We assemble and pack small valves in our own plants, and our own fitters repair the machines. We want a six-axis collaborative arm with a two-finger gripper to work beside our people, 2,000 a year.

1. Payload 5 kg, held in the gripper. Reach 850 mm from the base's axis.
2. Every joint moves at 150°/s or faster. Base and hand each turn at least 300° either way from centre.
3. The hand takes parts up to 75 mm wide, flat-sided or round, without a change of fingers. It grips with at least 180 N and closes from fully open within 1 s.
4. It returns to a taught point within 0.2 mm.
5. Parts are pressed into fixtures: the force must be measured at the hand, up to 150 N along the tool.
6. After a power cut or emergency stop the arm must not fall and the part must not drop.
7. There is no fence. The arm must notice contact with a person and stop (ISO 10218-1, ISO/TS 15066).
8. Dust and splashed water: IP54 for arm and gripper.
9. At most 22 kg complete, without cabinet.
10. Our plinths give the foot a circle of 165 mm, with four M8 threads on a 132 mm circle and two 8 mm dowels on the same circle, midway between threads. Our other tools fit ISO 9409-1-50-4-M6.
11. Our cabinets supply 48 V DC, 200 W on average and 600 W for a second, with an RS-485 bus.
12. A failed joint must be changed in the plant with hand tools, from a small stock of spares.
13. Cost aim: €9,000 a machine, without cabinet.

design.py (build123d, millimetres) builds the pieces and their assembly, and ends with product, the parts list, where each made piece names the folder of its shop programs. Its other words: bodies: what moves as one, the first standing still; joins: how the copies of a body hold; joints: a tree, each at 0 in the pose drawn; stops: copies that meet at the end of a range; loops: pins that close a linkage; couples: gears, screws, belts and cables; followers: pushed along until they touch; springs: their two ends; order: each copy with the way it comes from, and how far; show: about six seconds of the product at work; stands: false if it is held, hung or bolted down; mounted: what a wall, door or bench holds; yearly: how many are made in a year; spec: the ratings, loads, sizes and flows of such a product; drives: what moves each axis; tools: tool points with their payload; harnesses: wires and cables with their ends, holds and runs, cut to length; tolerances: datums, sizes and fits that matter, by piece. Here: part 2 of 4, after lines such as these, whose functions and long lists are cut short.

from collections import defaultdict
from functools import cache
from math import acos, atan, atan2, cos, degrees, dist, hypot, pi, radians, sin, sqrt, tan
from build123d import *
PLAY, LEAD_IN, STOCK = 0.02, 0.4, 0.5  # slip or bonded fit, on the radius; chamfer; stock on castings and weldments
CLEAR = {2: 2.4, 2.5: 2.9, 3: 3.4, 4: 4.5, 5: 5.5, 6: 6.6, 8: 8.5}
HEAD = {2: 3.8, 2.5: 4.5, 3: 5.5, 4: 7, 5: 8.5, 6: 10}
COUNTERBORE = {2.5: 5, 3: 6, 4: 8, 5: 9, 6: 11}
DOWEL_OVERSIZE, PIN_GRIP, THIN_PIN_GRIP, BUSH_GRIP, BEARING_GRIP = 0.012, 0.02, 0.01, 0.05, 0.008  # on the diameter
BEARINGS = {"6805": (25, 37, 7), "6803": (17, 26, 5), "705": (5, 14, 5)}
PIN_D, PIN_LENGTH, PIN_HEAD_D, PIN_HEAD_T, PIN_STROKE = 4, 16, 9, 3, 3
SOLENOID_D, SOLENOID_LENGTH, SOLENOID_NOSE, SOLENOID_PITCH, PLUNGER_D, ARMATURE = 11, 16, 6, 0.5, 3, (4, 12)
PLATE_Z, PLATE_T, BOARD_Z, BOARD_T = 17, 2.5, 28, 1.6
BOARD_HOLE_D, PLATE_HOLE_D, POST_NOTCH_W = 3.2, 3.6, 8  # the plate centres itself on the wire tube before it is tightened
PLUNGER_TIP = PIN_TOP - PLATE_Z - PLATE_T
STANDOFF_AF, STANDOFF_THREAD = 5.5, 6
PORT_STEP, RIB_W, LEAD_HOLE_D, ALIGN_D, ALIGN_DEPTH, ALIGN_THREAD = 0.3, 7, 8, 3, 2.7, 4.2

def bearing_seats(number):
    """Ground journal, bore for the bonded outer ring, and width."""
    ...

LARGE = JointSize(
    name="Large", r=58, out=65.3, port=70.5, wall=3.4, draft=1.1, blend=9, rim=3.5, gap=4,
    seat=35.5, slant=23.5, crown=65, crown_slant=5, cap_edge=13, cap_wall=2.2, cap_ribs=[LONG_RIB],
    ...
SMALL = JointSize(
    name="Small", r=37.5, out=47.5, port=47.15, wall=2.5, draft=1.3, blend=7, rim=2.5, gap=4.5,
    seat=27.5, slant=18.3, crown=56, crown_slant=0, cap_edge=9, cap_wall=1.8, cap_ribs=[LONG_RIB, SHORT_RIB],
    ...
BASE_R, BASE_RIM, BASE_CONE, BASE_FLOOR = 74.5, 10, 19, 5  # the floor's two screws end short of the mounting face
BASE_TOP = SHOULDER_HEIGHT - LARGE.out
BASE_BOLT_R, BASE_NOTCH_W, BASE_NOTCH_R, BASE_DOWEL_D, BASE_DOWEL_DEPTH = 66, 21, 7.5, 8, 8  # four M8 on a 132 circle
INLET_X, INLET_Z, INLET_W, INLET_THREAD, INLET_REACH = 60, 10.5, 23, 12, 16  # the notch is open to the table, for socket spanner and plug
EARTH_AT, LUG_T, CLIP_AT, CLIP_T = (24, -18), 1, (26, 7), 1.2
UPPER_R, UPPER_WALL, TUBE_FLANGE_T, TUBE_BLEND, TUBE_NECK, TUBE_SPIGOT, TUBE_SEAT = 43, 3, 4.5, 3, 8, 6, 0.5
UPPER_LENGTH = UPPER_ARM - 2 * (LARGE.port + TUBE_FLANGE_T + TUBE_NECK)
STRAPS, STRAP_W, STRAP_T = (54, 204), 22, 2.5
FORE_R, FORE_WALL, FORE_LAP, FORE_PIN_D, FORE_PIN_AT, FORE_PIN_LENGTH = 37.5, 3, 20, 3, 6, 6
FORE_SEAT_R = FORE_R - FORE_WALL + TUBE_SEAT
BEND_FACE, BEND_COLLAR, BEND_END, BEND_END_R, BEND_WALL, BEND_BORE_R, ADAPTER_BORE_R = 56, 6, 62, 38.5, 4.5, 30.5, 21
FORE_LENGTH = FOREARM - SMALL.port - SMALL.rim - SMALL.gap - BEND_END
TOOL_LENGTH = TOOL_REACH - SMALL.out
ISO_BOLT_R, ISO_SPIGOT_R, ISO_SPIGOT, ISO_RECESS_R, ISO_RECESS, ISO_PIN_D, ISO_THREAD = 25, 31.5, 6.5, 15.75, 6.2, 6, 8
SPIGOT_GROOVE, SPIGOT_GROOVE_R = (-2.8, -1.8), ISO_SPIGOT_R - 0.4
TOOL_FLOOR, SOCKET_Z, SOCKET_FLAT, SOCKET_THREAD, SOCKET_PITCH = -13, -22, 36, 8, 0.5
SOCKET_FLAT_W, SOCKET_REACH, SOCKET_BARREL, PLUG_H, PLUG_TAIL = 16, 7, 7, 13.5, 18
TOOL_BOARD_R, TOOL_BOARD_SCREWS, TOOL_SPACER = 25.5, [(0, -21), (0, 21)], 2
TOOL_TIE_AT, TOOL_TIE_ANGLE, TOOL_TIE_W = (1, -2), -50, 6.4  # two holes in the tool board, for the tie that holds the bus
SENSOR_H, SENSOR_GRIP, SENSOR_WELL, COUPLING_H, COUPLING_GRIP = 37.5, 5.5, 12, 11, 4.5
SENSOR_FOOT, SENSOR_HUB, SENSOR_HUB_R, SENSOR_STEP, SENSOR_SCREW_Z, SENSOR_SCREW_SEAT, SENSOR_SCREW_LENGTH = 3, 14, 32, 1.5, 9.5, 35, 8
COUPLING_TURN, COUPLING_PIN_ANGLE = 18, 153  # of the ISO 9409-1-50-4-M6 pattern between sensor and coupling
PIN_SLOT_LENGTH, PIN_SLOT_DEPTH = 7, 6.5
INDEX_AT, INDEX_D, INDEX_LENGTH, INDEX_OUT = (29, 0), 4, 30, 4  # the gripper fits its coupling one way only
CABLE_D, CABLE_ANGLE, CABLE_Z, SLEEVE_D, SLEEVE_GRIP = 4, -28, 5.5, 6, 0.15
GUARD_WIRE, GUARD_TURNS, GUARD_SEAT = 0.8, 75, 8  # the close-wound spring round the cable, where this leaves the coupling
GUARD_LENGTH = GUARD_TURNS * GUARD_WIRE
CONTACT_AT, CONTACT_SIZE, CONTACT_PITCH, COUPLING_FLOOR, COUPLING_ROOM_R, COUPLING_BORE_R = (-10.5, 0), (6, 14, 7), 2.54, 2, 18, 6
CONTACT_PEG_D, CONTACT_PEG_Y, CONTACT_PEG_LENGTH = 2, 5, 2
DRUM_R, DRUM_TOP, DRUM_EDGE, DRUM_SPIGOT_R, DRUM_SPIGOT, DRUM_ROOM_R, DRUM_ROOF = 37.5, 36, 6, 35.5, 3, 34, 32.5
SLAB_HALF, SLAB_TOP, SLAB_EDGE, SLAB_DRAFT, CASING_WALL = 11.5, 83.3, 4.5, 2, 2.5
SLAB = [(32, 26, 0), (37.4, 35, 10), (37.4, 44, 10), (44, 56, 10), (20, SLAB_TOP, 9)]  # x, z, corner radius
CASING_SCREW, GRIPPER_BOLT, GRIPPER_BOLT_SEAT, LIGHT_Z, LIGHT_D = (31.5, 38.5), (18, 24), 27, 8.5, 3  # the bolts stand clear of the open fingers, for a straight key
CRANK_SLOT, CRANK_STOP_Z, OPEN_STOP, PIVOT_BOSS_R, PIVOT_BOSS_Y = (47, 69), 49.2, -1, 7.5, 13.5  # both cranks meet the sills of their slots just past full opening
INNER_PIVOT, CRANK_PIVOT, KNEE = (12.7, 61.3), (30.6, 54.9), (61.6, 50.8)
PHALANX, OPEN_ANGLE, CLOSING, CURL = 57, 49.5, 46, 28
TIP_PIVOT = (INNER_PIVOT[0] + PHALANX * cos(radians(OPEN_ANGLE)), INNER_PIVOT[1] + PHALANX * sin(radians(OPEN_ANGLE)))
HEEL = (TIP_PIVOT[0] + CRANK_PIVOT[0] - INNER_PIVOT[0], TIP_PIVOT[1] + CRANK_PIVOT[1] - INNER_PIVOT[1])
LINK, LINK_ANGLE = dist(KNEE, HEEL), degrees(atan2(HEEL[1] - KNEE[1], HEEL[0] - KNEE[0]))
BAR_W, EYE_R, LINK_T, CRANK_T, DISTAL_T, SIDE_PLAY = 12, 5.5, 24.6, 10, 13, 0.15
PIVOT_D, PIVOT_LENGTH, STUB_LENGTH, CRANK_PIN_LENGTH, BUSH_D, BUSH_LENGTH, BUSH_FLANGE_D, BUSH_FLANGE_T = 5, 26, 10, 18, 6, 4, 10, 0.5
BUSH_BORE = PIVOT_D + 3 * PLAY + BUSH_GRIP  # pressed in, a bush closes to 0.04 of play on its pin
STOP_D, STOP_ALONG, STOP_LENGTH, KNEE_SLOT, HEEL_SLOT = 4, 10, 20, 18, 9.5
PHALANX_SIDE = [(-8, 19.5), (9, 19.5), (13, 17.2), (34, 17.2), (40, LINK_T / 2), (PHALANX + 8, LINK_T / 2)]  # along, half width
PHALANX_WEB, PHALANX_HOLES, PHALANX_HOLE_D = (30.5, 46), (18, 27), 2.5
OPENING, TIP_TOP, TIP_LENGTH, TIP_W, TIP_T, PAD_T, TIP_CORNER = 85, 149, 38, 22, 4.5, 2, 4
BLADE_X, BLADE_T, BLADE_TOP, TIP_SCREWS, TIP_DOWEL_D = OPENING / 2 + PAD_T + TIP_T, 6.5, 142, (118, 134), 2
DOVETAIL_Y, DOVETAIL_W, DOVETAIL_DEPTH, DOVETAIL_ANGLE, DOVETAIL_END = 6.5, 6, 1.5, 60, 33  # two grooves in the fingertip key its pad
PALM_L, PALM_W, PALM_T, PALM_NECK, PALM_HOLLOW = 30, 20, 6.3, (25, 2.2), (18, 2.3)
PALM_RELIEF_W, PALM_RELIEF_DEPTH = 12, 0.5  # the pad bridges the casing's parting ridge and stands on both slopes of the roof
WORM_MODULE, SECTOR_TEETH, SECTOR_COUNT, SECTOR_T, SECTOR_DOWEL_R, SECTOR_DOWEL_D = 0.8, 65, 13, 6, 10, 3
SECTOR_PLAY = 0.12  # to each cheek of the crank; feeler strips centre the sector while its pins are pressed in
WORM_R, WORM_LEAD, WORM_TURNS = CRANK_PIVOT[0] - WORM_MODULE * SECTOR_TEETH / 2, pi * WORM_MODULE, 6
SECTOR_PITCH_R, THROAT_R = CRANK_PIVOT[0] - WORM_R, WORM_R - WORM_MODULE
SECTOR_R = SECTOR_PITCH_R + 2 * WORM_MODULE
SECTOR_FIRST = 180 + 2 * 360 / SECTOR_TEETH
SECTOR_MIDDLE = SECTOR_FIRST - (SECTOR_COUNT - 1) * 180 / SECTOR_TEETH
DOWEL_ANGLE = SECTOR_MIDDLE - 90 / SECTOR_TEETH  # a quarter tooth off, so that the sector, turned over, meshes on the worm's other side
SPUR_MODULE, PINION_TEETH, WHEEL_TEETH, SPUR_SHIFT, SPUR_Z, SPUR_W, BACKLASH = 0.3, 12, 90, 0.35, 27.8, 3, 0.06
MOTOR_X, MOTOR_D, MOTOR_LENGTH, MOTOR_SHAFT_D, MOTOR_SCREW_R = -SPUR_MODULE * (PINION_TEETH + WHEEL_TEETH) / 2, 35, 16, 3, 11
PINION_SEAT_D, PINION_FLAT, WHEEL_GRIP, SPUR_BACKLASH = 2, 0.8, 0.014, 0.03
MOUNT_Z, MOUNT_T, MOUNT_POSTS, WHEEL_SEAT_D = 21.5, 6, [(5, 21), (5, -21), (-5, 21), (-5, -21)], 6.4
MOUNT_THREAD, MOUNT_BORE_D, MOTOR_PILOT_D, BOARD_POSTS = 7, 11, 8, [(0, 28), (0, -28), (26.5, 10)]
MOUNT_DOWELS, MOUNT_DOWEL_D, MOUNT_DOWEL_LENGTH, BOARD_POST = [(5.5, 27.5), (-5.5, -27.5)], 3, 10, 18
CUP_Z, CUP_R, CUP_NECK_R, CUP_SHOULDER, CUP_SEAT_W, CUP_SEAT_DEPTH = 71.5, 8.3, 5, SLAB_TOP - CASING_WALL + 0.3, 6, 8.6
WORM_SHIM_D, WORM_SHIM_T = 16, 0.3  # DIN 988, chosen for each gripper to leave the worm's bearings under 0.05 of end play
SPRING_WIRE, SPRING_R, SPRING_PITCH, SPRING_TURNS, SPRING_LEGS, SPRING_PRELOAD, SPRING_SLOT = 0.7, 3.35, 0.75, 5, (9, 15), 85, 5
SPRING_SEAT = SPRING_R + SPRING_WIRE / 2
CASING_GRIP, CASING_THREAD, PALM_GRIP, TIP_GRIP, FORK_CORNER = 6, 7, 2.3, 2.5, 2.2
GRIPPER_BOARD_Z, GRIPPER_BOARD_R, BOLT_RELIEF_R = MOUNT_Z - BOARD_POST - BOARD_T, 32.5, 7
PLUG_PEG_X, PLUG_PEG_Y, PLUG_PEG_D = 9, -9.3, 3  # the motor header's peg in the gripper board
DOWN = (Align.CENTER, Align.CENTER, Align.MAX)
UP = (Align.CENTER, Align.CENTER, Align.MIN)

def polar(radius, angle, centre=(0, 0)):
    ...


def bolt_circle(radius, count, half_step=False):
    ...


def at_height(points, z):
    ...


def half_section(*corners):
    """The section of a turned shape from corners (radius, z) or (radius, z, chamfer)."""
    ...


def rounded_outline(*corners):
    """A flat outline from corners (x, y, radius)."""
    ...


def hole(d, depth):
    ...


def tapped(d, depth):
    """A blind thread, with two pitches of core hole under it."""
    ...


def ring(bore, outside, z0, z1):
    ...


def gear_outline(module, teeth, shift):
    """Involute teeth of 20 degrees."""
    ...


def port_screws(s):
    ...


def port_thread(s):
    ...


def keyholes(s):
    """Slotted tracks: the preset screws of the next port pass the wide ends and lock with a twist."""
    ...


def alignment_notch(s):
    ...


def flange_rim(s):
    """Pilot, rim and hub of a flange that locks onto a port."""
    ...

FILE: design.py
def make_solenoid():
    rod, nose, r = PLUNGER_D / 2 + 0.03, SOLENOID_NOSE / 2, SOLENOID_D / 2
    with BuildPart() as part:
        revolve(half_section((rod, -PLATE_T - 1), (nose, -PLATE_T - 1, 0.3), (nose, 0), (r, 0), (r, SOLENOID_LENGTH, 1), (0, SOLENOID_LENGTH),
                             (0, ARMATURE[1] + PIN_STROKE), (nose, ARMATURE[1] + PIN_STROKE), (nose, ARMATURE[0]), (rod, ARMATURE[0])), Axis.Z)
    return part.part


def make_solenoid_plunger():
    tip, r = PLUNGER_TIP, SOLENOID_NOSE / 2 - 0.03
    with BuildPart() as part:
        revolve(half_section((0, tip), (PLUNGER_D / 2, tip, 0.6), (PLUNGER_D / 2, ARMATURE[0]), (r, ARMATURE[0]), (r, ARMATURE[1]), (0, ARMATURE[1])), Axis.Z)
    return part.part


# ================================================================ base, tubes, elbow and tool flange
def base_notch():
    with BuildSketch() as notch:
        with Locations(Rot(0, 0, 45) * Pos(BASE_BOLT_R + BASE_NOTCH_R, 0)):
            RectangleRounded(4 * BASE_NOTCH_R, BASE_NOTCH_W, BASE_NOTCH_R)
    return notch.sketch


def make_base_plate():
    s = LARGE
    with BuildPart() as part:
        revolve(half_section((0, 0), (BASE_R, 0, 0.5), (BASE_R, BASE_RIM + 1), (s.r, BASE_CONE), (s.r, BASE_TOP, 0.3), (s.pilot_r, BASE_TOP, LEAD_IN), (s.pilot_r, BASE_FLOOR), (0, BASE_FLOOR)), Axis.Z)
        with BuildSketch(Plane.XY.offset(BASE_RIM)):
            with PolarLocations(0, 4):
                add(base_notch())
        extrude(amount=BASE_TOP, mode=Mode.SUBTRACT)
        with Locations((INLET_X, 0)):
            Box(BASE_R, INLET_W, BASE_TOP, align=(Align.MIN, Align.CENTER, Align.MIN), mode=Mode.SUBTRACT)
        with Locations(Plane((s.r, 0, BASE_TOP - ALIGN_DEPTH), z_dir=(1, 0, 0))):
            hole(ALIGN_D, s.align_length)
        with Locations(*at_height([EARTH_AT, CLIP_AT], BASE_FLOOR)):
            hole(3, BASE_FLOOR)
        with Locations(*at_height(bolt_circle(BASE_BOLT_R, 4, half_step=True), BASE_RIM)):
            hole(CLEAR[8], BASE_RIM)
        with Locations((0, BASE_BOLT_R, BASE_DOWEL_DEPTH), (0, -BASE_BOLT_R, BASE_DOWEL_DEPTH)):
            hole(BASE_DOWEL_D, BASE_DOWEL_DEPTH)
        with Locations(*at_height(port_screws(s), BASE_TOP)):
            tapped(s.screw, port_thread(s))
        with Locations(Plane((INLET_X, 0, INLET_Z), z_dir=(1, 0, 0))):
            hole(INLET_THREAD, 20)
    return part.part


def arm_tube(r, wall, length, lap):
    """A length of tube with a turned seat in each end."""
    seat = r - wall + TUBE_SEAT
    return half_section((seat, 0, LEAD_IN), (r, 0, 0.3), (r, length, 0.3), (seat, length, LEAD_IN), (seat, length - lap), (r - wall, length - lap), (r - wall, lap), (seat, lap))


def make_upper_tube():
    with BuildPart() as part:
        revolve(arm_tube(UPPER_R, UPPER_WALL, UPPER_LENGTH, TUBE_SPIGOT + 1), Axis.Z)
    return part.part


def tube_flange_section(stock=0.0):
    """With stock, face and pilot are as they go to the welder."""
    s, seat, top = LARGE, UPPER_R - UPPER_WALL + TUBE_SEAT - PLAY, LARGE.face + TUBE_FLANGE_T
    pilot, foot, weld = s.pilot_r - 2 * PLAY + stock, s.face - s.pilot, top + TUBE_NECK
    return half_section((seat - 3.5, foot, 1), (pilot, foot, LEAD_IN + stock), (pilot, s.face - stock), (s.r - PORT_STEP, s.face - stock, 0.3 + stock), (s.r - PORT_STEP, top, 1),
                        (UPPER_R, top, TUBE_BLEND), (UPPER_R, weld, 0.3), (seat, weld), (seat, weld + TUBE_SPIGOT, 0.8), (seat - 3.5, weld + TUBE_SPIGOT, 1))


def make_tube_flange():
    """Its neck keeps the weld off the screw seats. Face, pilot, holes and notch are cut on the welded tube."""
    s = LARGE
    with BuildPart() as part:
        revolve(tube_flange_section(), Axis.Z)
        extrude(alignment_notch(s), -s.pilot, mode=Mode.SUBTRACT)
        with Locations(*at_height(port_screws(s), s.face + TUBE_FLANGE_T)):
            hole(CLEAR[s.screw], TUBE_FLANGE_T)
    return part.part


def bend_body(wall=0.0):
    """The elbow's reducing quarter bend, through round sections that fan about its inner corner; with a wall, the room inside."""
    top = BEND_FACE - BEND_COLLAR
    with BuildPart() as body:
        for turn in range(0, 91, 15):
            c, s = cos(radians(turn)), sin(radians(turn))
            outer = Vector(BEND_END - (BEND_END + LARGE.r) * c, 0, top - (top + BEND_END_R) * s)
            inner = Vector(BEND_END - (BEND_END - LARGE.r) * c, 0, top - (top - BEND_END_R) * s)
            thickness = wall and wall + (BEND_END_R - BEND_BORE_R - wall) * (turn / 90) ** 4
            with BuildSketch(Plane((outer + inner) / 2, x_dir=inner - outer, z_dir=(inner - outer).cross(Vector(0, 1, 0)))):
                Circle((inner - outer).length / 2 - thickness)
        loft()
    return body.part


@cache
def elbow_outside(stock=0.0):
    with BuildPart() as part:
        add(bend_body())
        extrude(part.faces().filter_by(Plane.XY)[0], BEND_COLLAR + stock, dir=(0, 0, 1))
        with BuildSketch(Plane.YZ.offset(BEND_END)):
            Circle(FORE_SEAT_R - 2 * PLAY + stock)
        extrude(amount=FORE_LAP - 0.5 + stock)
    return part.part


@cache
def elbow_inside(beyond=0.0):
    """The cored way for the wires, necked down under the screw ring"""
    neck = LARGE.pilot_r - 1.5
    with BuildPart() as part:
        add(bend_body(BEND_WALL))
        extrude(part.faces().filter_by(Plane.XY)[0], BEND_COLLAR + beyond, dir=(0, 0, 1))
        with BuildSketch(Plane.YZ.offset(BEND_END)):
            Circle(BEND_BORE_R)
        extrude(amount=FORE_LAP + beyond)
        revolve(half_section((neck, BEND_FACE + beyond + 1), (neck, BEND_FACE - 14), (LARGE.r + 2, BEND_FACE - 20), (LARGE.r + 2, BEND_FACE + beyond + 1)).rotate(Axis.Z, 40),
                Axis.Z, mode=Mode.SUBTRACT)
    return part.part


def make_elbow_bend():
    s = LARGE
    with BuildPart() as part:
        add(elbow_outside())
        chamfer(part.edges().filter_by(GeomType.CIRCLE).sort_by(Axis.X)[-1], LEAD_IN)
        add(elbow_inside(), mode=Mode.SUBTRACT)
        with Locations((0, 0, BEND_FACE)):
            hole(2 * s.pilot_r, s.pilot + 0.5)
            with Locations(*port_screws(s)):
                tapped(s.screw, port_thread(s))
        with Locations(Plane((s.r, 0, BEND_FACE - ALIGN_DEPTH), z_dir=(1, 0, 0))):
            Cylinder(ALIGN_D / 2, 2 * s.align_length, mode=Mode.SUBTRACT)
        with Locations((BEND_END + FORE_PIN_AT, 0, 0)):
            Cylinder((FORE_PIN_D - PIN_GRIP) / 2, 2 * FORE_R, rotation=(90, 0, 0), mode=Mode.SUBTRACT)
    return part.part


def make_forearm_tube():
    with BuildPart() as part:
        revolve(arm_tube(FORE_R, FORE_WALL, FORE_LENGTH, FORE_LAP), Axis.Z)
        with Locations((0, 0, FORE_PIN_AT), (0, 0, FORE_LENGTH - FORE_PIN_AT)):
            Cylinder((FORE_PIN_D - PIN_GRIP) / 2, 3 * FORE_R, rotation=(90, 0, 0), mode=Mode.SUBTRACT)
    return part.part


def make_wrist_adapter():
    s, seat = SMALL, FORE_SEAT_R - 2 * PLAY
    with BuildPart() as part:
        revolve(half_section((ADAPTER_BORE_R, s.face - s.pilot, 1), *flange_rim(s), (s.pilot_r - 0.5, s.end), (seat, s.end), (seat, s.end + FORE_LAP, LEAD_IN),
                             (BEND_BORE_R, s.end + FORE_LAP, 1), (BEND_BORE_R, s.end + 3), (ADAPTER_BORE_R, s.end + 3, 1)), Axis.Z)
        extrude(keyholes(s), s.rim, mode=Mode.SUBTRACT)
        extrude(alignment_notch(s), -s.pilot, mode=Mode.SUBTRACT)
        with Locations((0, 0, s.end + FORE_PIN_AT)):
            Cylinder((FORE_PIN_D - PIN_GRIP) / 2, 3 * FORE_R, rotation=(90, 0, 0), mode=Mode.SUBTRACT)
    return part.part


def make_tool_flange():
    s, back = SMALL, -TOOL_LENGTH
    with BuildPart() as part:
        revolve(half_section((0, TOOL_FLOOR), (s.pilot_r, TOOL_FLOOR), (s.pilot_r, back, LEAD_IN), (s.r, back, 0.3), (s.r, -ISO_SPIGOT, 1.5), (ISO_SPIGOT_R, -ISO_SPIGOT),
                             (ISO_SPIGOT_R, 0, 0.8), (ISO_RECESS_R, 0, 0.6), (ISO_RECESS_R, -ISO_RECESS), (0, -ISO_RECESS)).rotate(Axis.Z, 180), Axis.Z)
        add(ring(2 * SPIGOT_GROOVE_R, 2 * s.r, *SPIGOT_GROOVE), mode=Mode.SUBTRACT)
        with Locations(*bolt_circle(ISO_BOLT_R, 4, half_step=True)):
            tapped(6, ISO_THREAD)
        with Locations((ISO_BOLT_R, 0)):
            hole(ISO_PIN_D, ISO_RECESS)
        with Locations(Plane((SOCKET_FLAT, 0, SOCKET_Z), x_dir=(0, 0, 1), z_dir=(1, 0, 0))):
            Box(SOCKET_FLAT_W, s.r, 5, align=UP, mode=Mode.SUBTRACT)
            hole(SOCKET_THREAD, 12)
        with Locations(Plane((s.r, 0, back + ALIGN_DEPTH), z_dir=(1, 0, 0))):
            hole(ALIGN_D, s.align_length)
        with Locations(*[Pos(x, y, back) * Rot(180, 0, 0) for x, y in port_screws(s)]):
            tapped(s.screw, port_thread(s))
        with Locations(*[Pos(x, y, TOOL_FLOOR) * Rot(180, 0, 0) for x, y in TOOL_BOARD_SCREWS]):
            tapped(3, STANDOFF_THREAD)
    return part.part


def panel_socket(thread, reach, barrel):
    """A round socket that is screwed into a wall at z = 0, its mouth toward +Z."""
    with BuildPart() as part:
        Cylinder(thread / 2, reach, align=DOWN)
        with BuildSketch():
            RegularPolygon(thread / 2 + 1, 6, major_radius=False)
        extrude(amount=2)
        Cylinder(thread / 2, barrel, align=UP)
        with Locations((0, 0, barrel)):
            hole(thread - 2.5, barrel - 2)
    return part.part


def make_base_socket(): return panel_socket(INLET_THREAD, INLET_REACH, 12)
def make_tool_socket(): return panel_socket(SOCKET_THREAD, SOCKET_REACH, SOCKET_BARREL)
def make_strap(): return ring(2 * UPPER_R, 2 * (UPPER_R + STRAP_T), -STRAP_W / 2, STRAP_W / 2)
def make_board_spacer(): return ring(3.2, 6, 0, TOOL_SPACER)


def make_tool_plug():
    """Angled M8 plug on the socket's barrel; its cable leaves along +X."""
    with BuildPart() as part:
        revolve(half_section((SOCKET_THREAD / 2, 2.5), (5, 2.5, 0.4), (5, 9, 0.4), (4.4, 9), (4.4, PLUG_H + 4.5, 1.5), (0, PLUG_H + 4.5), (0, SOCKET_BARREL), (SOCKET_THREAD / 2, SOCKET_BARREL)), Axis.Z)
        with Locations(Plane((0, 0, PLUG_H), z_dir=(1, 0, 0))):
            Cone(4, 3, PLUG_TAIL, align=UP)
    return part.part


def make_cable_clip():
    """Its screw stands on the origin, and the wires pass along X."""
    r = LARGE.bundle_d / 2
    with BuildPart() as part:
        with BuildSketch(Plane.YZ):
            with Locations((-CLIP_AT[1], 0)):
                Rectangle(CLIP_AT[1] + 4, CLIP_T, align=Align.MIN)
            with Locations((-CLIP_AT[1], r + CLIP_T)):
                Circle(r + CLIP_T)
                Circle(r, mode=Mode.SUBTRACT)
        extrude(amount=3.5, both=True)
        Cylinder(CLEAR[3] / 2, CLIP_T, align=UP, mode=Mode.SUBTRACT)
    return part.part


def sensor_screws():
    return [Rot(0, 0, angle) * Pos(SENSOR_SCREW_SEAT, 0, SENSOR_SCREW_Z) * Rot(0, 90, 0) for angle in range(0, 360, 90)]


def coupling_bolts():
    return [polar(ISO_BOLT_R, COUPLING_TURN + angle) for angle in range(0, 360, 90)]


def coupling_pin():
    return polar(ISO_BOLT_R, COUPLING_PIN_ANGLE)


def coupling_pin_slot():
    """The spigot centres the coupling; the sensor's dowel only clocks it, in a blind slot that points at the axis"""
    with BuildSketch() as slot:
        with Locations(coupling_pin()):
            SlotOverall(PIN_SLOT_LENGTH, ISO_PIN_D + 2 * PLAY, rotation=COUPLING_PIN_ANGLE)
    return slot.sketch


def contact_pegs():
    return [(CONTACT_AT[0], CONTACT_AT[1] + y) for y in (-CONTACT_PEG_Y, CONTACT_PEG_Y)]


def make_sensor_plate():
    with BuildPart() as part:
        revolve(half_section((0, -3), (ISO_RECESS_R - PLAY, -3, 0.5), (ISO_RECESS_R - PLAY, 0), (DRUM_R, 0, 1), (DRUM_R, SENSOR_FOOT, 0.3), (SENSOR_HUB_R - PLAY, SENSOR_FOOT),
                             (SENSOR_HUB_R - PLAY, SENSOR_HUB, 0.5), (0, SENSOR_HUB)).rotate(Axis.Z, 20), Axis.Z)
        with Locations(*at_height(bolt_circle(ISO_BOLT_R, 4, half_step=True), SENSOR_HUB)):
            hole(COUNTERBORE[6], SENSOR_HUB - SENSOR_GRIP)
            hole(CLEAR[6], SENSOR_HUB)
        with Locations((0, -ISO_BOLT_R, ISO_RECESS)):
            hole(ISO_PIN_D + 2 * PLAY, ISO_RECESS)
        with Locations(*sensor_screws()):
            hole(4, SENSOR_SCREW_LENGTH + 1.5)
    return part.part


def make_force_sensor():
    step = SENSOR_H - SENSOR_STEP
    with BuildPart() as part:
        revolve(half_section((0, SENSOR_HUB + 0.5), (SENSOR_HUB_R, SENSOR_HUB + 0.5), (SENSOR_HUB_R, SENSOR_FOOT, 0.5), (DRUM_R, SENSOR_FOOT, 0.3), (DRUM_R, 24), (DRUM_R - 0.8, 24),
                             (DRUM_R - 0.8, 25), (DRUM_R, 25), (DRUM_R, step, 1), (ISO_SPIGOT_R, step), (ISO_SPIGOT_R, SENSOR_H, 0.5), (ISO_RECESS_R, SENSOR_H, 0.5),
                             (ISO_RECESS_R, SENSOR_H - SENSOR_WELL), (0, SENSOR_H - SENSOR_WELL)).rotate(Axis.Z, 20), Axis.Z)
        with Locations(*sensor_screws()):
            Cylinder(COUNTERBORE[4] / 2, DRUM_R - SENSOR_SCREW_SEAT, align=UP, mode=Mode.SUBTRACT)
            hole(4 + 2 * PLAY, SENSOR_SCREW_LENGTH)
        with Locations(*at_height(coupling_bolts(), SENSOR_H)):
            hole(6, 10)
        with Locations((*coupling_pin(), SENSOR_H)):
            hole(ISO_PIN_D + DOWEL_OVERSIZE, ISO_RECESS)  # 6 H7 of ISO 9409-1, at its upper limit
    return part.part


def gripper_bolts():
    return [(i * GRIPPER_BOLT[0], j * GRIPPER_BOLT[1]) for i in (1, -1) for j in (1, -1)]


def make_coupling():
    top = COUPLING_H + DRUM_SPIGOT - 0.2
    with BuildPart() as part:
        revolve(half_section((COUPLING_BORE_R, -3, 0.5), (ISO_RECESS_R - PLAY, -3, 0.5), (ISO_RECESS_R - PLAY, 0), (DRUM_R, 0, 0.5), (DRUM_R, top, 0.3), (DRUM_SPIGOT_R + 0.1, top, 0.3),
                             (DRUM_SPIGOT_R + 0.1, COUPLING_H), (COUPLING_ROOM_R, COUPLING_H, 0.5), (COUPLING_ROOM_R, COUPLING_FLOOR), (COUPLING_BORE_R, COUPLING_FLOOR, 0.5)), Axis.Z)
        with Locations(*at_height(coupling_bolts(), COUPLING_H)):
            hole(COUNTERBORE[6], COUPLING_H - COUPLING_GRIP)
            hole(CLEAR[6], COUPLING_H)
        with Locations(*at_height(gripper_bolts(), COUPLING_H)):
            hole(5, COUPLING_H)
        extrude(coupling_pin_slot(), PIN_SLOT_DEPTH, mode=Mode.SUBTRACT)
        with Locations((*INDEX_AT, COUPLING_H)):
            hole(INDEX_D + 0.1, INDEX_OUT + 1)
        with Locations(*at_height(contact_pegs(), COUPLING_FLOOR)):
            hole(CONTACT_PEG_D, CONTACT_PEG_LENGTH + 0.5)
        with Locations(Rot(0, 0, CABLE_ANGLE) * Pos(DRUM_R, 0, CABLE_Z) * Rot(0, 90, 0)):
            hole(SLEEVE_D, DRUM_R - COUPLING_ROOM_R + 1)
    return part.part


def make_cable_sleeve():
    """Grips the cable in the coupling's wall, behind the guard"""
    inner_end, r = COUPLING_ROOM_R - DRUM_R - 0.5, SLEEVE_D / 2 + SLEEVE_GRIP
    with BuildPart() as part:
        revolve(half_section((CABLE_D / 2, inner_end), (r, inner_end, 0.3), (r, -GUARD_SEAT), (CABLE_D / 2, -GUARD_SEAT)), Axis.Z)
    return part.part


def make_cable_guard():
    """Its turns are drawn as rings, and plain where they are bonded into the coupling"""
    r = SLEEVE_D / 2 - PLAY
    turns = [(r - sunk * GUARD_WIRE, (k + along) * GUARD_WIRE) for k in range(GUARD_TURNS) for sunk, along in ((0.3, 0.5), (0, 1))]
    with BuildPart() as part:
        revolve(half_section((r - GUARD_WIRE, -GUARD_SEAT), (r, -GUARD_SEAT, 0.3), (r, 0), *turns, (r - GUARD_WIRE, GUARD_LENGTH)), Axis.Z)
    return part.part


def make_contact_block():
    """Ten sprung pins, drawn pressed in by the gripper's board; two pegs locate the block"""
    with BuildPart() as part:
        Box(*CONTACT_SIZE, align=UP)
        with Locations((0, -CONTACT_PEG_Y), (0, CONTACT_PEG_Y)):
            Cylinder(CONTACT_PEG_D / 2 - PLAY, CONTACT_PEG_LENGTH, align=DOWN)
        with GridLocations(CONTACT_PITCH, CONTACT_PITCH, 2, 5):
            Cylinder(0.5, COUPLING_H - COUPLING_FLOOR + GRIPPER_BOARD_Z, align=UP)
    return part.part


# ================================================================ gripper
def both_sides(point):
    return [point, (-point[0], point[1])]


def side_plane(y):
    """Gripper points (x, z) are drawn on this plane; it looks along -Y."""
    return Plane.XZ.offset(-y)


def slab_outline():
    return rounded_outline(*SLAB, *[(-x, z, r) for x, z, r in reversed(SLAB)])


@cache
def casing_outside():
    with BuildPart() as part:
        revolve(Plane.XZ * rounded_outline((0, 0, 0), (DRUM_SPIGOT_R - 0.5, 0, 0), (DRUM_SPIGOT_R, 0.5, 0), (DRUM_SPIGOT_R, DRUM_SPIGOT, 0), (DRUM_R, DRUM_SPIGOT, 0),
                                           (DRUM_R, DRUM_TOP, DRUM_EDGE), (0, DRUM_TOP + 2, 0)), Axis.Z, 180)
        with BuildPart() as slab:
            extrude(side_plane(0) * slab_outline(), -SLAB_HALF, taper=SLAB_DRAFT)
            fillet([e for e in slab.edges().group_by(Axis.Y)[-1] if e.center().Z > SLAB[0][1] + 1], SLAB_EDGE)
        with BuildSketch(side_plane(SLAB_HALF - 1)):
            with Locations(*both_sides(INNER_PIVOT)):
                Circle(PIVOT_BOSS_R)
        extrude(amount=SLAB_HALF - 1 - PIVOT_BOSS_Y + BUSH_FLANGE_T, taper=5)
        with BuildPart():  # the blend from the slab into the drum
            with BuildSketch(Plane.YZ):
                add(rounded_outline((SLAB_HALF - 2, DRUM_TOP - 1, 0), (SLAB_HALF + 9, DRUM_TOP - 1, 0), (SLAB_HALF + 9, DRUM_TOP, 0), (SLAB_HALF + 0.2, DRUM_TOP + 1, 6), (SLAB_HALF - 0.5, DRUM_TOP + 9, 0), (SLAB_HALF - 2, DRUM_TOP + 9, 0)))
            extrude(amount=DRUM_R, both=True)
            with BuildSketch():
                Polygon((-28, SLAB_HALF - 2), (28, SLAB_HALF - 2), (21, SLAB_HALF + 9), (-21, SLAB_HALF + 9), align=None)
            extrude(amount=SLAB_TOP, mode=Mode.INTERSECT)
    return part.part


@cache
def casing_drum_room():
    """Room for motor and board, open to the coupling"""
    with BuildPart() as room:
        revolve(half_section((0, 0), (DRUM_ROOM_R, 0), (DRUM_ROOM_R - 0.8, DRUM_ROOF, 2), (0, DRUM_ROOF)), Axis.Z, 180)
        for x, y in gripper_bolts()[::2]:
            with BuildSketch():
                SlotCenterPoint((1.1 * x, 1.1 * y), (x, y), COUNTERBORE[5] + 1.6)
            extrude(amount=DRUM_ROOF, taper=-1.5, mode=Mode.SUBTRACT)
        for x, y in MOUNT_POSTS[::2]:
            with BuildSketch(Plane.XY.offset(MOUNT_Z + MOUNT_T)):
                SlotCenterPoint((x, y + 8), (x, y), RIB_W)
            extrude(amount=DRUM_ROOF - MOUNT_Z - MOUNT_T, taper=-4, mode=Mode.SUBTRACT)
    return room.part


@cache
def casing_gear_room():
    """Room for worm and sectors, open to the parting face"""
    with BuildPart() as room:
        with BuildSketch(side_plane(0)):
            add(slab_outline())
            offset(amount=-CASING_WALL)
        extrude(amount=CASING_WALL - SLAB_HALF, taper=3)
        fillet([e for e in room.edges().group_by(Axis.Y)[-1] if e.center().Z > SLAB[0][1] + CASING_WALL + 1], SLAB_EDGE - CASING_WALL)
        split(bisect_by=Plane.XY.offset(DRUM_ROOF), keep=Keep.TOP)
        for point, radius, y in ((CASING_SCREW, 4.2, 0), (CRANK_PIVOT, 6, CRANK_T / 2 + SIDE_PLAY - STOCK)):
            with BuildSketch(side_plane(y)):
                with Locations(*both_sides(point)):
                    Circle(radius)
            extrude(amount=y - SLAB_HALF, taper=-3, mode=Mode.SUBTRACT)
    return room.solids().sort_by(SortBy.VOLUME)[-1]


def crank_ways():
    x, (low, high) = CRANK_PIVOT[0], CRANK_SLOT
    way_out = rounded_outline((x - 8, low, 3.5), (x + 4, low, 3.5), (x + 6.2, CRANK_STOP_Z, 1), (x + 20, CRANK_STOP_Z, 3.5), (x + 20, high, 3.5), (x - 8, high, 3.5))
    with BuildSketch(side_plane(0)) as ways:
        add(way_out)
        mirror(about=Plane.YZ)
    return ways.sketch


def cup_seat():
    """Milled flat under the roof, where the bearing cup passes on the worm's thrust"""
    with BuildSketch(side_plane(0)) as seat:
        with Locations((0, CUP_SHOULDER - CUP_SEAT_W / 2)):
            SlotCenterToCenter(2 * CUP_R, CUP_SEAT_W)
    return seat.sketch


def casing(front):
    cheek = CRANK_T / 2 + SIDE_PLAY
    with BuildPart() as part:
        add(casing_outside())
        add(casing_drum_room(), mode=Mode.SUBTRACT)
        add(casing_gear_room(), mode=Mode.SUBTRACT)
        extrude(crank_ways(), cheek, dir=(0, 1, 0), mode=Mode.SUBTRACT)
        extrude(cup_seat(), -CUP_SEAT_DEPTH, mode=Mode.SUBTRACT)
        with Locations(side_plane(cheek)):
            with Locations(*both_sides(CRANK_PIVOT)):
                hole(BUSH_D, BUSH_LENGTH + 0.3)
            with Locations(*both_sides(INNER_PIVOT)):
                hole(BUSH_D, SLAB_HALF)
        with Locations((0, 0, SLAB_TOP + 1)):
            hole(2 * CUP_NECK_R, CASING_WALL + 2)
        with Locations(*at_height(gripper_bolts()[::2], GRIPPER_BOLT_SEAT)):
            hole(CLEAR[5], GRIPPER_BOLT_SEAT)
            Cylinder(COUNTERBORE[5] / 2, 15, align=UP, mode=Mode.SUBTRACT)
        with Locations(*[Pos(x, y, MOUNT_Z + MOUNT_T) * Rot(180, 0, 0) for x, y in MOUNT_POSTS[::2]]):
            tapped(3, MOUNT_THREAD)
        with Locations(Pos(*MOUNT_DOWELS[0], MOUNT_Z) * Rot(180, 0, 0)):
            hole(MOUNT_DOWEL_D, MOUNT_DOWEL_LENGTH + 1)
        with Locations(side_plane(0)):
            with Locations(*both_sides(CASING_SCREW)):
                hole(CLEAR[3], SLAB_HALF) if front else tapped(3, CASING_THREAD)
        if front:
            with Locations(side_plane(CASING_GRIP)):
                with Locations(*both_sides(CASING_SCREW)):
                    hole(COUNTERBORE[3], 2 * SLAB_HALF)
                with Locations((0, LIGHT_Z)):
                    hole(LIGHT_D, DRUM_R)
    return part.part


def make_front_casing(): return casing(front=True)
def make_rear_casing(): return casing(front=False)


def drum_outline():
    """Shared by motor mount and gripper board: a disc that clears the four bolt columns."""
    with BuildSketch() as outline:
        Circle(GRIPPER_BOARD_R)
        for x, y in gripper_bolts():
            SlotCenterPoint((x, 1.2 * y), (x, y), 2 * BOLT_RELIEF_R, mode=Mode.SUBTRACT)
    return outline.sketch


def motor_screws():
    return [polar(MOTOR_SCREW_R, angle, (MOTOR_X, 0)) for angle in (90, 180, 270)]


def make_motor_mount():
    """The worm's lower bearing stands on the floor of its seat, which takes the thrust of opening"""
    _, seat_d, width = bearing_seats("705")
    with BuildPart() as part:
        extrude(drum_outline(), MOUNT_T)
        with Locations((0, 0, MOUNT_T)):
            hole(seat_d, width)
            hole(MOUNT_BORE_D, MOUNT_T)
            with Locations((MOTOR_X, 0)):
                hole(MOTOR_PILOT_D, MOUNT_T)
            with Locations(*motor_screws()):
                hole(CLEAR[2.5], MOUNT_T)
                hole(COUNTERBORE[2.5], MOUNT_T / 2)
            with Locations(*MOUNT_POSTS):
                hole(CLEAR[3], MOUNT_T)
            with Locations(*BOARD_POSTS):
                hole(3, MOUNT_T)
            with Locations(*MOUNT_DOWELS):
                hole(MOUNT_DOWEL_D, MOUNT_T)
            with Locations(INDEX_AT):
                hole(INDEX_D, MOUNT_T)
    return part.part


def make_gripper_board():
    with BuildPart() as part:
        extrude(drum_outline(), BOARD_T)
        with Locations(*at_height(BOARD_POSTS, BOARD_T)):
            hole(BOARD_HOLE_D, BOARD_T)
        with Locations((*INDEX_AT, BOARD_T)):
            hole(INDEX_D + 0.2, BOARD_T)
        with Locations((PLUG_PEG_X, PLUG_PEG_Y, BOARD_T)):
            hole(PLUG_PEG_D, BOARD_T)
    return part.part


def make_tool_board():
    with BuildPart() as part:
        Cylinder(TOOL_BOARD_R, BOARD_T, align=UP)
        with Locations(*at_height([*TOOL_BOARD_SCREWS, *[polar(TOOL_TIE_W / 2, TOOL_TIE_ANGLE + turn, TOOL_TIE_AT) for turn in (-90, 90)]], BOARD_T)):
            hole(BOARD_HOLE_D, BOARD_T)
    return part.part

def make_gripper_motor():
    with BuildPart() as part:
        Cylinder(MOTOR_D / 2, MOTOR_LENGTH, align=DOWN)
        Cylinder(MOTOR_PILOT_D / 2 - PLAY, 2, align=UP)
        with Locations((0, 0, 2)):
            hole(MOTOR_SHAFT_D + 0.06, MOTOR_LENGTH)
        with Locations((0, 0, -3)):
            hole(MOTOR_D / 2 + 0.6, MOTOR_LENGTH - 5)
        with Locations(*[(x - MOTOR_X, y) for x, y in motor_screws()]):
            hole(2.5, 4)
    return part.part


def make_gripper_rotor():
    shaft, seat, z = MOTOR_SHAFT_D / 2 - PLAY, PINION_SEAT_D / 2 - PLAY, SPUR_Z - MOUNT_Z
    with BuildPart() as part:
        revolve(half_section((0, 2.1 - MOTOR_LENGTH), (shaft, 2.1 - MOTOR_LENGTH), (shaft, z), (seat, z), (seat, z + SPUR_W, 0.3), (0, z + SPUR_W)), Axis.Z)
        with Locations((PINION_FLAT - PLAY, 0, z)):
            Box(PINION_SEAT_D, PINION_SEAT_D, SPUR_W, align=(Align.MIN, Align.CENTER, Align.MIN), mode=Mode.SUBTRACT)
        with Locations((0, 0, -3.1)):
            Cylinder(MOTOR_D / 4, MOTOR_LENGTH - 5.2, align=DOWN)
    return part.part


def spur_gear(teeth, shift, bore):
    with BuildPart() as part:
        extrude(gear_outline(SPUR_MODULE, teeth, shift), SPUR_W, dir=(0, 0, 1))
        extrude(bore, SPUR_W, mode=Mode.SUBTRACT)
    return part.part


def pinion_bore():
    """The flat of the motor's shaft drives the pinion; retaining compound fills the play and keeps it on"""
    with BuildSketch() as bore:
        Circle(PINION_SEAT_D / 2)
        split(bisect_by=Plane.YZ.offset(PINION_FLAT), keep=Keep.BOTTOM)
    return bore.sketch


def make_pinion(): return spur_gear(PINION_TEETH, SPUR_SHIFT, pinion_bore())
def make_spur_wheel(): return spur_gear(WHEEL_TEETH, -SPUR_SHIFT, Circle(WHEEL_SEAT_D / 2))


def worm_blank():
    journal, root, tip = bearing_seats("705")[0] / 2, WORM_R - 1.25 * WORM_MODULE - 0.1, WORM_R + WORM_MODULE
    foot, top = MOUNT_Z + MOUNT_T - BEARINGS["705"][2], CUP_Z + BEARINGS["705"][2]
    z0, z1 = (CRANK_PIVOT[1] + side * WORM_TURNS * WORM_LEAD / 2 for side in (-1, 1))
    return half_section((0, foot), (journal, foot, 0.3), (journal, MOUNT_Z + MOUNT_T), ((WHEEL_SEAT_D + WHEEL_GRIP) / 2, MOUNT_Z + MOUNT_T, 0.1), ((WHEEL_SEAT_D + WHEEL_GRIP) / 2, SPUR_Z + SPUR_W),
                        (root, SPUR_Z + SPUR_W), (root, z0), (tip, z0, 0.8), (tip, z1, 0.8), (root, z1), (root, CUP_Z), (journal, CUP_Z), (journal, top, 0.3), (0, top))


def worm_gap(radius):
    """Half the width of the worm's groove at a radius."""
    return WORM_LEAD / 4 + BACKLASH / 2 + (radius - WORM_R) * tan(radians(20))


def make_worm_shaft():
    """One right-hand, self-locking worm between both sectors"""
    start = CRANK_PIVOT[1] - (WORM_TURNS / 2 + 1) * WORM_LEAD
    root, over = WORM_R - 1.25 * WORM_MODULE, WORM_R + WORM_MODULE + 0.2
    with BuildPart() as groove:
        sweep(half_section((root, start - worm_gap(root)), (over, start - worm_gap(over)), (over, start + worm_gap(over)), (root, start + worm_gap(root))),
              Edge.make_helix(WORM_LEAD, WORM_LEAD, WORM_R, center=(0, 0, start)), is_frenet=True)
    with BuildPart() as part:
        revolve(worm_blank().rotate(Axis.Z, 90), Axis.Z)
        for turn in range(WORM_TURNS + 2):
            add(Pos(0, 0, turn * WORM_LEAD) * groove.part, mode=Mode.SUBTRACT)
    return part.part


def make_bearing_cup():
    """Holds the worm's upper bearing under the casing's roof, and the palm pad's screw"""
    _, seat_d, width = bearing_seats("705")
    with BuildPart() as part:
        revolve(half_section((0, CUP_Z + width + 0.5), (seat_d / 2 - 1.5, CUP_Z + width + 0.5), (seat_d / 2 - 1.5, CUP_Z + width), (seat_d / 2, CUP_Z + width), (seat_d / 2, CUP_Z, 0.3), (CUP_R, CUP_Z, 0.3),
                             (CUP_R, CUP_SHOULDER - WORM_SHIM_T), (CUP_NECK_R, CUP_SHOULDER - WORM_SHIM_T), (CUP_NECK_R, SLAB_TOP - 0.3, 0.3), (0, SLAB_TOP - 0.3)), Axis.Z)
        with Locations((0, 0, SLAB_TOP)):
            hole(3, SLAB_TOP - CUP_Z)
    return part.part


def palm_outline():
    half = [(PALM_NECK[0] / 2, 0), (PALM_L / 2, PALM_NECK[1]), (PALM_L / 2, PALM_T)]
    return rounded_outline(*[(x, y, 0) for x, y in half], (PALM_HOLLOW[0] / 2, PALM_T, 8), (0, PALM_T - PALM_HOLLOW[1], 12), (-PALM_HOLLOW[0] / 2, PALM_T, 8), *[(-x, y, 0) for x, y in reversed(half)])


def make_palm_pad():
    with BuildPart() as part:
        extrude(palm_outline(), PALM_W / 2, both=True)
        Box(PALM_L, PALM_RELIEF_DEPTH, PALM_RELIEF_W, align=(Align.CENTER, Align.MIN, Align.CENTER), mode=Mode.SUBTRACT)
        with Locations(Pos(0, PALM_T, 0) * Rot(-90, 0, 0)):
            hole(CLEAR[3], PALM_T)
            hole(COUNTERBORE[3], PALM_T - PALM_GRIP)
    return part.part


def from_pivot(point, pivot):
    return point[0] - pivot[0], point[1] - pivot[1]


def stop_point():
    """The pin on the crank that the outer link rests on while the finger is a parallelogram."""
    return polar((BAR_W + STOP_D) / 2 + 2 * PLAY, LINK_ANGLE + 90, polar(STOP_ALONG, LINK_ANGLE, KNEE))


def sector_blank(reach):
    half = SECTOR_COUNT * 180 / SECTOR_TEETH
    with BuildSketch() as outline:
        with BuildLine():
            rim = CenterArc((0, 0), reach, SECTOR_MIDDLE - half, 2 * half)
            hub = CenterArc((0, 0), EYE_R, SECTOR_MIDDLE + half + degrees(acos(EYE_R / reach)), 360 - 2 * half - 2 * degrees(acos(EYE_R / reach)))
            Line(rim @ 1, hub @ 0)
            Line(hub @ 1, rim @ 0)
        make_face()
    return outline.sketch


def sector_flank(z, side):
    """The curve that the worm's thread rolls out on the sector, z off its middle plane, from the root outward."""
    rise, lean, points = WORM_LEAD / 2 / pi, tan(radians(20)), []
    deepest, shallowest = sqrt((WORM_R + 1.25 * WORM_MODULE) ** 2 - z ** 2), CRANK_PIVOT[0] - SECTOR_R - 0.1
    for k in range(3):
        reach = deepest + (shallowest - deepest) * k / 2
        radius, x = hypot(reach, z), CRANK_PIVOT[0] - reach
        thread_y = rise * atan2(z, reach) + side * (WORM_LEAD / 2 + BACKLASH - worm_gap(radius))
        contact_y = (SECTOR_PITCH_R - x) / (rise * z / radius ** 2 + side * lean * reach / radius)
        points.append(polar(hypot(x, contact_y), degrees(atan2(contact_y, x) - (contact_y - thread_y) / SECTOR_PITCH_R)))
    return points


def sector_holes():
    """For pivot pin and dowel. They are reamed through crank and sector together, in a jig that holds the teeth to the knee; the two then stay a pair."""
    return [((0, 0), PIVOT_D - PIN_GRIP), (polar(SECTOR_DOWEL_R, DOWEL_ANGLE), SECTOR_DOWEL_D - THIN_PIN_GRIP)]


def make_worm_sector():
    """Part of a throated worm wheel, whose teeth wrap the worm and touch it along lines: 390 MPa on the flanks and 130 at the roots in the firmest grip"""
    with BuildPart() as gap:
        for z in [k * (SECTOR_T + 0.2) / 4 for k in range(-2, 3)]:
            left, right = sector_flank(z, 1), sector_flank(z, -1)
            with BuildSketch(Plane.XY.offset(z)):
                with BuildLine():
                    ThreePointArc(*right)
                    Line(right[2], left[2])
                    ThreePointArc(*reversed(left))
                    Line(left[0], right[0])
                make_face()
        loft()
    with BuildPart() as part:
        extrude(sector_blank(SECTOR_R), SECTOR_T / 2, both=True)
        Torus(CRANK_PIVOT[0], THROAT_R, mode=Mode.SUBTRACT)
        for k in range(SECTOR_COUNT + 1):
            add(Rot(0, 0, SECTOR_FIRST + (0.5 - k) * 360 / SECTOR_TEETH) * gap.part, mode=Mode.SUBTRACT)
        for point, d in sector_holes():
            with Locations(point):
                Cylinder(d / 2, SECTOR_T, mode=Mode.SUBTRACT)
    return part.part


def crank_outline():
    knee, stop, tail = from_pivot(KNEE, CRANK_PIVOT), from_pivot(stop_point(), CRANK_PIVOT), polar(SECTOR_DOWEL_R + 4.5, DOWEL_ANGLE)
    return rounded_outline((*polar(4.5, DOWEL_ANGLE + 90, tail), 4), (-1, -EYE_R, 6), (12, -EYE_R, 20), (knee[0] + EYE_R, knee[1] - EYE_R - 0.5, 5), (knee[0] + EYE_R, knee[1] + 3, 5),
                           (stop[0] + 3, stop[1] + 5, 4), (stop[0] - 4.5, stop[1] + 5, 4), (stop[0] - 7, 2.5, 5), (0, EYE_R + 0.3, 20), (*polar(4.5, DOWEL_ANGLE - 90, tail), 4))


def crank_holes():
    return [(from_pivot(KNEE, CRANK_PIVOT), BUSH_D), (from_pivot(stop_point(), CRANK_PIVOT), STOP_D - PIN_GRIP)]


def make_crank():
    with BuildPart() as part:
        extrude(crank_outline(), CRANK_T / 2, both=True)
        with Locations((EYE_R + 0.5, 0)):
            Box(30, 40, SECTOR_T + 2 * SECTOR_PLAY, align=(Align.MAX, Align.CENTER, Align.CENTER), mode=Mode.SUBTRACT)
        for point, d in sector_holes() + crank_holes():
            with Locations(point):
                Cylinder(d / 2, CRANK_T, mode=Mode.SUBTRACT)
    return part.part


def bar_outline(length):
    with BuildSketch() as outline:
        SlotCenterPoint((length / 2, 0), (0, 0), BAR_W)
    return outline.sketch


def fork(x0, x1, inner):
    """The gap of a fork round a piece that is inner thick, seen from the link's edge."""
    with BuildSketch(Plane.XZ) as gap:
        with Locations(((x0 + x1) / 2, 0)):
            RectangleRounded(x1 - x0, inner + 2 * SIDE_PLAY, FORK_CORNER)
    return gap.sketch


def link_forks():
    return [fork(-BAR_W, KNEE_SLOT, CRANK_T), fork(LINK - HEEL_SLOT, LINK + BAR_W, DISTAL_T)]


def make_outer_link():
    with BuildPart() as part:
        extrude(bar_outline(LINK), LINK_T / 2, both=True)
        chamfer(part.edges().filter_by(Plane.XY), LEAD_IN)
        for gap in link_forks():
            extrude(gap, BAR_W, both=True, mode=Mode.SUBTRACT)
        with BuildSketch(Plane.XZ.offset(SPRING_SEAT)):  # seat for the spring's leg
            SlotCenterPoint((LINK - HEEL_SLOT, 0), (LINK - SPRING_LEGS[1], 0), SPRING_SLOT)
        extrude(amount=-BAR_W, mode=Mode.SUBTRACT)
        with Locations((0, 0), (LINK, 0)):
            Cylinder((PIVOT_D - PIN_GRIP) / 2, LINK_T, mode=Mode.SUBTRACT)
    return part.part


def phalanx_side():
    corners = [(x, z, 3.5 * (0 < k < len(PHALANX_SIDE) - 1)) for k, (x, z) in enumerate(PHALANX_SIDE)]
    return Plane.XZ * rounded_outline(*[(x, -z, r) for x, z, r in corners], *reversed(corners))


def phalanx_forks():
    return [fork(-BAR_W, PHALANX_WEB[0], 2 * PIVOT_BOSS_Y), fork(PHALANX_WEB[1], PHALANX + BAR_W, DISTAL_T)]


def make_inner_phalanx():
    with BuildPart() as part:
        extrude(bar_outline(PHALANX), PHALANX, both=True)
        extrude(phalanx_side(), BAR_W, both=True, mode=Mode.INTERSECT)
        for gap in phalanx_forks():
            extrude(gap, BAR_W, both=True, mode=Mode.SUBTRACT)
        with Locations((0, 0), (PHALANX, 0)):
            Cylinder((PIVOT_D - PIN_GRIP) / 2, PHALANX, mode=Mode.SUBTRACT)
        with Locations(*[(x, 0) for x in PHALANX_HOLES]):
            Cylinder(PHALANX_HOLE_D / 2, PHALANX, mode=Mode.SUBTRACT)
    return part.part


def distal_outline():
    (x, z), (heel_x, heel_z), back, ledge = TIP_PIVOT, HEEL, BLADE_X + BLADE_T, TIP_TOP - TIP_LENGTH - FORK_CORNER
    along = degrees(atan2(heel_z - z, heel_x - x))
    end = polar(EYE_R, along, HEEL)
    return rounded_outline((x - EYE_R, z - 3.9, 4), (*polar(EYE_R, along - 90, end), 5.4), (*polar(EYE_R, along + 90, end), 5.4), (back, z + 3.8, 6), (back, BLADE_TOP - 5, 0),
                           (back - 2, BLADE_TOP, 0), (BLADE_X, BLADE_TOP, 0), (BLADE_X, ledge, FORK_CORNER), (x - EYE_R, ledge, 2.4))


def make_distal_phalanx():
    with BuildPart() as part:
        extrude(distal_outline(), DISTAL_T / 2, both=True)
        with Locations(TIP_PIVOT, HEEL):
            Cylinder(BUSH_D / 2, DISTAL_T, mode=Mode.SUBTRACT)
        with BuildSketch(Plane.XZ.offset(-HEEL[1] - SPRING_SEAT)):  # room for the spring
            SlotCenterPoint((HEEL[0], 0), (HEEL[0] - SPRING_LEGS[0], 0), SPRING_SLOT)
        extrude(amount=BAR_W, mode=Mode.SUBTRACT)
        with Locations(*[Pos(BLADE_X + BLADE_T, z, 0) * Rot(0, 90, 0) for z in TIP_SCREWS]):
            hole(CLEAR[3], BLADE_T)
            Cylinder(COUNTERBORE[3] / 2, 2 * (BLADE_T - TIP_GRIP), mode=Mode.SUBTRACT)
        with Locations(Pos(BLADE_X + BLADE_T, sum(TIP_SCREWS) / 2, 0) * Rot(0, 90, 0)):
            hole(TIP_DOWEL_D, BLADE_T)
    return part.part


def tip_outline():
    return rounded_outline((0, -TIP_W / 2, 0.5), (TIP_LENGTH, -TIP_W / 2, TIP_CORNER), (TIP_LENGTH, TIP_W / 2, TIP_CORNER), (0, TIP_W / 2, 0.5))


def tip_holes():
    """Screw, dowel, screw."""
    return [(z - TIP_TOP + TIP_LENGTH, 0) for z in (TIP_SCREWS[0], sum(TIP_SCREWS) / 2, TIP_SCREWS[1])]


def dovetails():
    with BuildPart() as keys:
        with BuildSketch(Plane.XY.offset(-DOVETAIL_DEPTH)):
            with Locations((0, -DOVETAIL_Y), (0, DOVETAIL_Y)):
                SlotCenterToCenter(2 * DOVETAIL_END, DOVETAIL_W)
        extrude(amount=DOVETAIL_DEPTH, taper=90 - DOVETAIL_ANGLE)
        split(bisect_by=Plane.YZ)
    return keys.part


def make_fingertip():
    with BuildPart() as part:
        extrude(tip_outline(), -TIP_T)
        add(dovetails(), mode=Mode.SUBTRACT)
        with Locations(*tip_holes()[::2]):
            hole(3, TIP_T)
        with Locations(tip_holes()[1]):
            hole(TIP_DOWEL_D, TIP_T)
    return part.part


def make_finger_pad():
    with BuildPart() as part:
        extrude(tip_outline(), PAD_T, taper=5)
        add(dovetails())
    return part.part


def make_flanged_bush():
    with BuildPart() as part:
        add(make_pivot_bush())
        add(ring(BUSH_BORE, BUSH_FLANGE_D, BUSH_LENGTH - BUSH_FLANGE_T, BUSH_LENGTH))
    return part.part


def make_pivot_bush(): return ring(BUSH_BORE, BUSH_D + BUSH_GRIP, 0, BUSH_LENGTH)
def make_worm_shim(): return ring(2 * CUP_NECK_R + 0.1, WORM_SHIM_D, 0, WORM_SHIM_T)
def make_light_pipe(): return dowel(LIGHT_D - 5 * PLAY, 4.5)


def spring_sweep():
    """Degrees that the finger spring's wire turns between its legs."""
    return 360 * SPRING_TURNS + 180 - LINK_ANGLE


def make_finger_spring():
    """Torsion spring on the heel pin: it holds the outer link on the crank's stop pin"""
    rise = SPRING_PITCH * spring_sweep() / 360
    with BuildPart() as part:
        with BuildLine() as wire:
            coil = Helix(SPRING_PITCH, rise, SPRING_R, center=(0, 0, -rise / 2))
            leg = Line(coil @ 0 - Vector(0, SPRING_LEGS[1]), coil @ 0)
            Line(coil @ 1, coil @ 1 + Vector(polar(SPRING_LEGS[0], 90 + spring_sweep())))
        with BuildSketch(Plane(leg @ 0, z_dir=leg % 0)):
            Circle(SPRING_WIRE / 2)
        sweep(path=wire.wire())
    return part.part


# ================================================================ fasteners; every thread in metal gets a medium threadlocker
def screw(kind, d, length):
    """A screw with the face that bears on z = 0 and its shank below."""
    with BuildPart() as part:
        revolve(half_section((0, -length), (d / 2, -length, 0.12 * d), (d / 2, 0), (0, 0)), Axis.Z)
        top = {"cap": d, "button": 0.55 * d, "set": 0, "hex": 0.9 * d}[kind]
        if kind == "cap":
            revolve(half_section((0, 0), (HEAD[d] / 2, 0), (HEAD[d] / 2, top, 0.1 * d), (0, top)), Axis.Z)
        if kind == "button":
            revolve(half_section((0, 0), (0.95 * d, 0), (0.95 * d, 0.08 * d), (0.85 * d, 0.24 * d), (0.65 * d, 0.42 * d), (0.42 * d, top), (0, top)), Axis.Z)
        if kind == "hex":
            Cylinder(d + 0.5, 0.2 * d, align=UP)
            with BuildSketch():
                RegularPolygon(HEAD[d] / 2, 6, major_radius=False)
            extrude(amount=top)
        else:
            with BuildSketch(Plane.XY.offset(top)):
                RegularPolygon(d * {"cap": 0.39, "button": 0.33, "set": 0.25}[kind], 6, major_radius=False)
            extrude(amount=-d * (0.35 if kind == "button" else 0.55), mode=Mode.SUBTRACT)
    return part.part


def make_nut_m3():
    with BuildPart() as part:
        with BuildSketch():
            RegularPolygon(HEAD[3] / 2, 6, major_radius=False, rotation=30)
            Circle(1.5, mode=Mode.SUBTRACT)
        extrude(amount=2.4)
    return part.part


def standoff_depth(length):
    return min(STANDOFF_THREAD + 1, length - 2.5)


def standoff(length):
    with BuildPart() as part:
        with BuildSketch():
            RegularPolygon(STANDOFF_AF / 2, 6, major_radius=False, rotation=30)
        extrude(amount=length)
        Cylinder(1.5, STANDOFF_THREAD, align=DOWN)
        with Locations((0, 0, length)):
            hole(3, standoff_depth(length))
    return part.part


def make_cap_screw(): return screw("button", 3, 6)


def dowel(d, length):
    r = (d + DOWEL_OVERSIZE) / 2
    with BuildPart() as part:
        revolve(half_section((0, 0), (r, 0, 0.1 * d), (r, length, 0.1 * d), (0, length)), Axis.Z)
    return part.part


# ================================================================ where every copy stands, on which body, and how it goes in
places, bodies, joins, order = defaultdict(list), defaultdict(list), [], []
joints, drives, couples, followers, stops, springs, loops = [], [], [], [], [], [], []
FLIP = Rot(180, 0, 0)


def point(frame, *at):
    return [round(v, 4) for v in (frame * Pos(*at)).position]


def way(frame, *direction):
    return [round(v, 6) for v in ((frame * Pos(*direction)).position - frame.position).normalized()]


def put(piece, body, place):
    places[piece].append(place)
    bodies[body].append(f"{piece}-{len(places[piece])}")
    return bodies[body][-1]


def put_each(piece, body, frame, points, z=0.0, turn=Location()):
    return [put(piece, body, frame * Pos(x, y, z) * turn) for x, y in points]


def step(copies, frame, direction, travel, **more):
    """A step of the order; the direction is a vector of the frame, or 1 or -1 along its Z."""
    direction = direction if isinstance(direction, tuple) else (0, 0, direction)
    return {"put": [copies] if isinstance(copies, str) else copies, "from": way(frame, *direction), "travel": travel, **more}


def by_path(copy, frame, *moves):
    return {"put": [copy], "path": [point(Location((0, 0, 0), frame.orientation), *move) for move in moves]}


def group(name, first, *steps):
    order.append({"group": name, "steps": [{"put": [first] if isinstance(first, str) else first}, *steps]})
    return "@" + name


def hinge(name, on, moves, frame, **more):
    joints.append({"name": name, "type": "hinge", "on": on, "moves": moves, "at": point(frame, 0, 0, 0), "axis": way(frame, 0, 0, 1), **more})


def slide(name, on, moves, frame, travel):
    joints.append({"name": name, "type": "slide", "on": on, "moves": moves, "at": point(frame, 0, 0, 0), "axis": way(frame, 0, 0, 1), "range": [0, travel]})


def put_bearing(number, seat_body, shaft_body, place, seat, shaft):
    outer, inner = put(f"Bearing {number} outer", seat_body, place), put(f"Bearing {number} inner", shaft_body, place)
    joins.extend([[outer, seat, "glue"], [inner, shaft, "press"]])
    return [outer, inner]
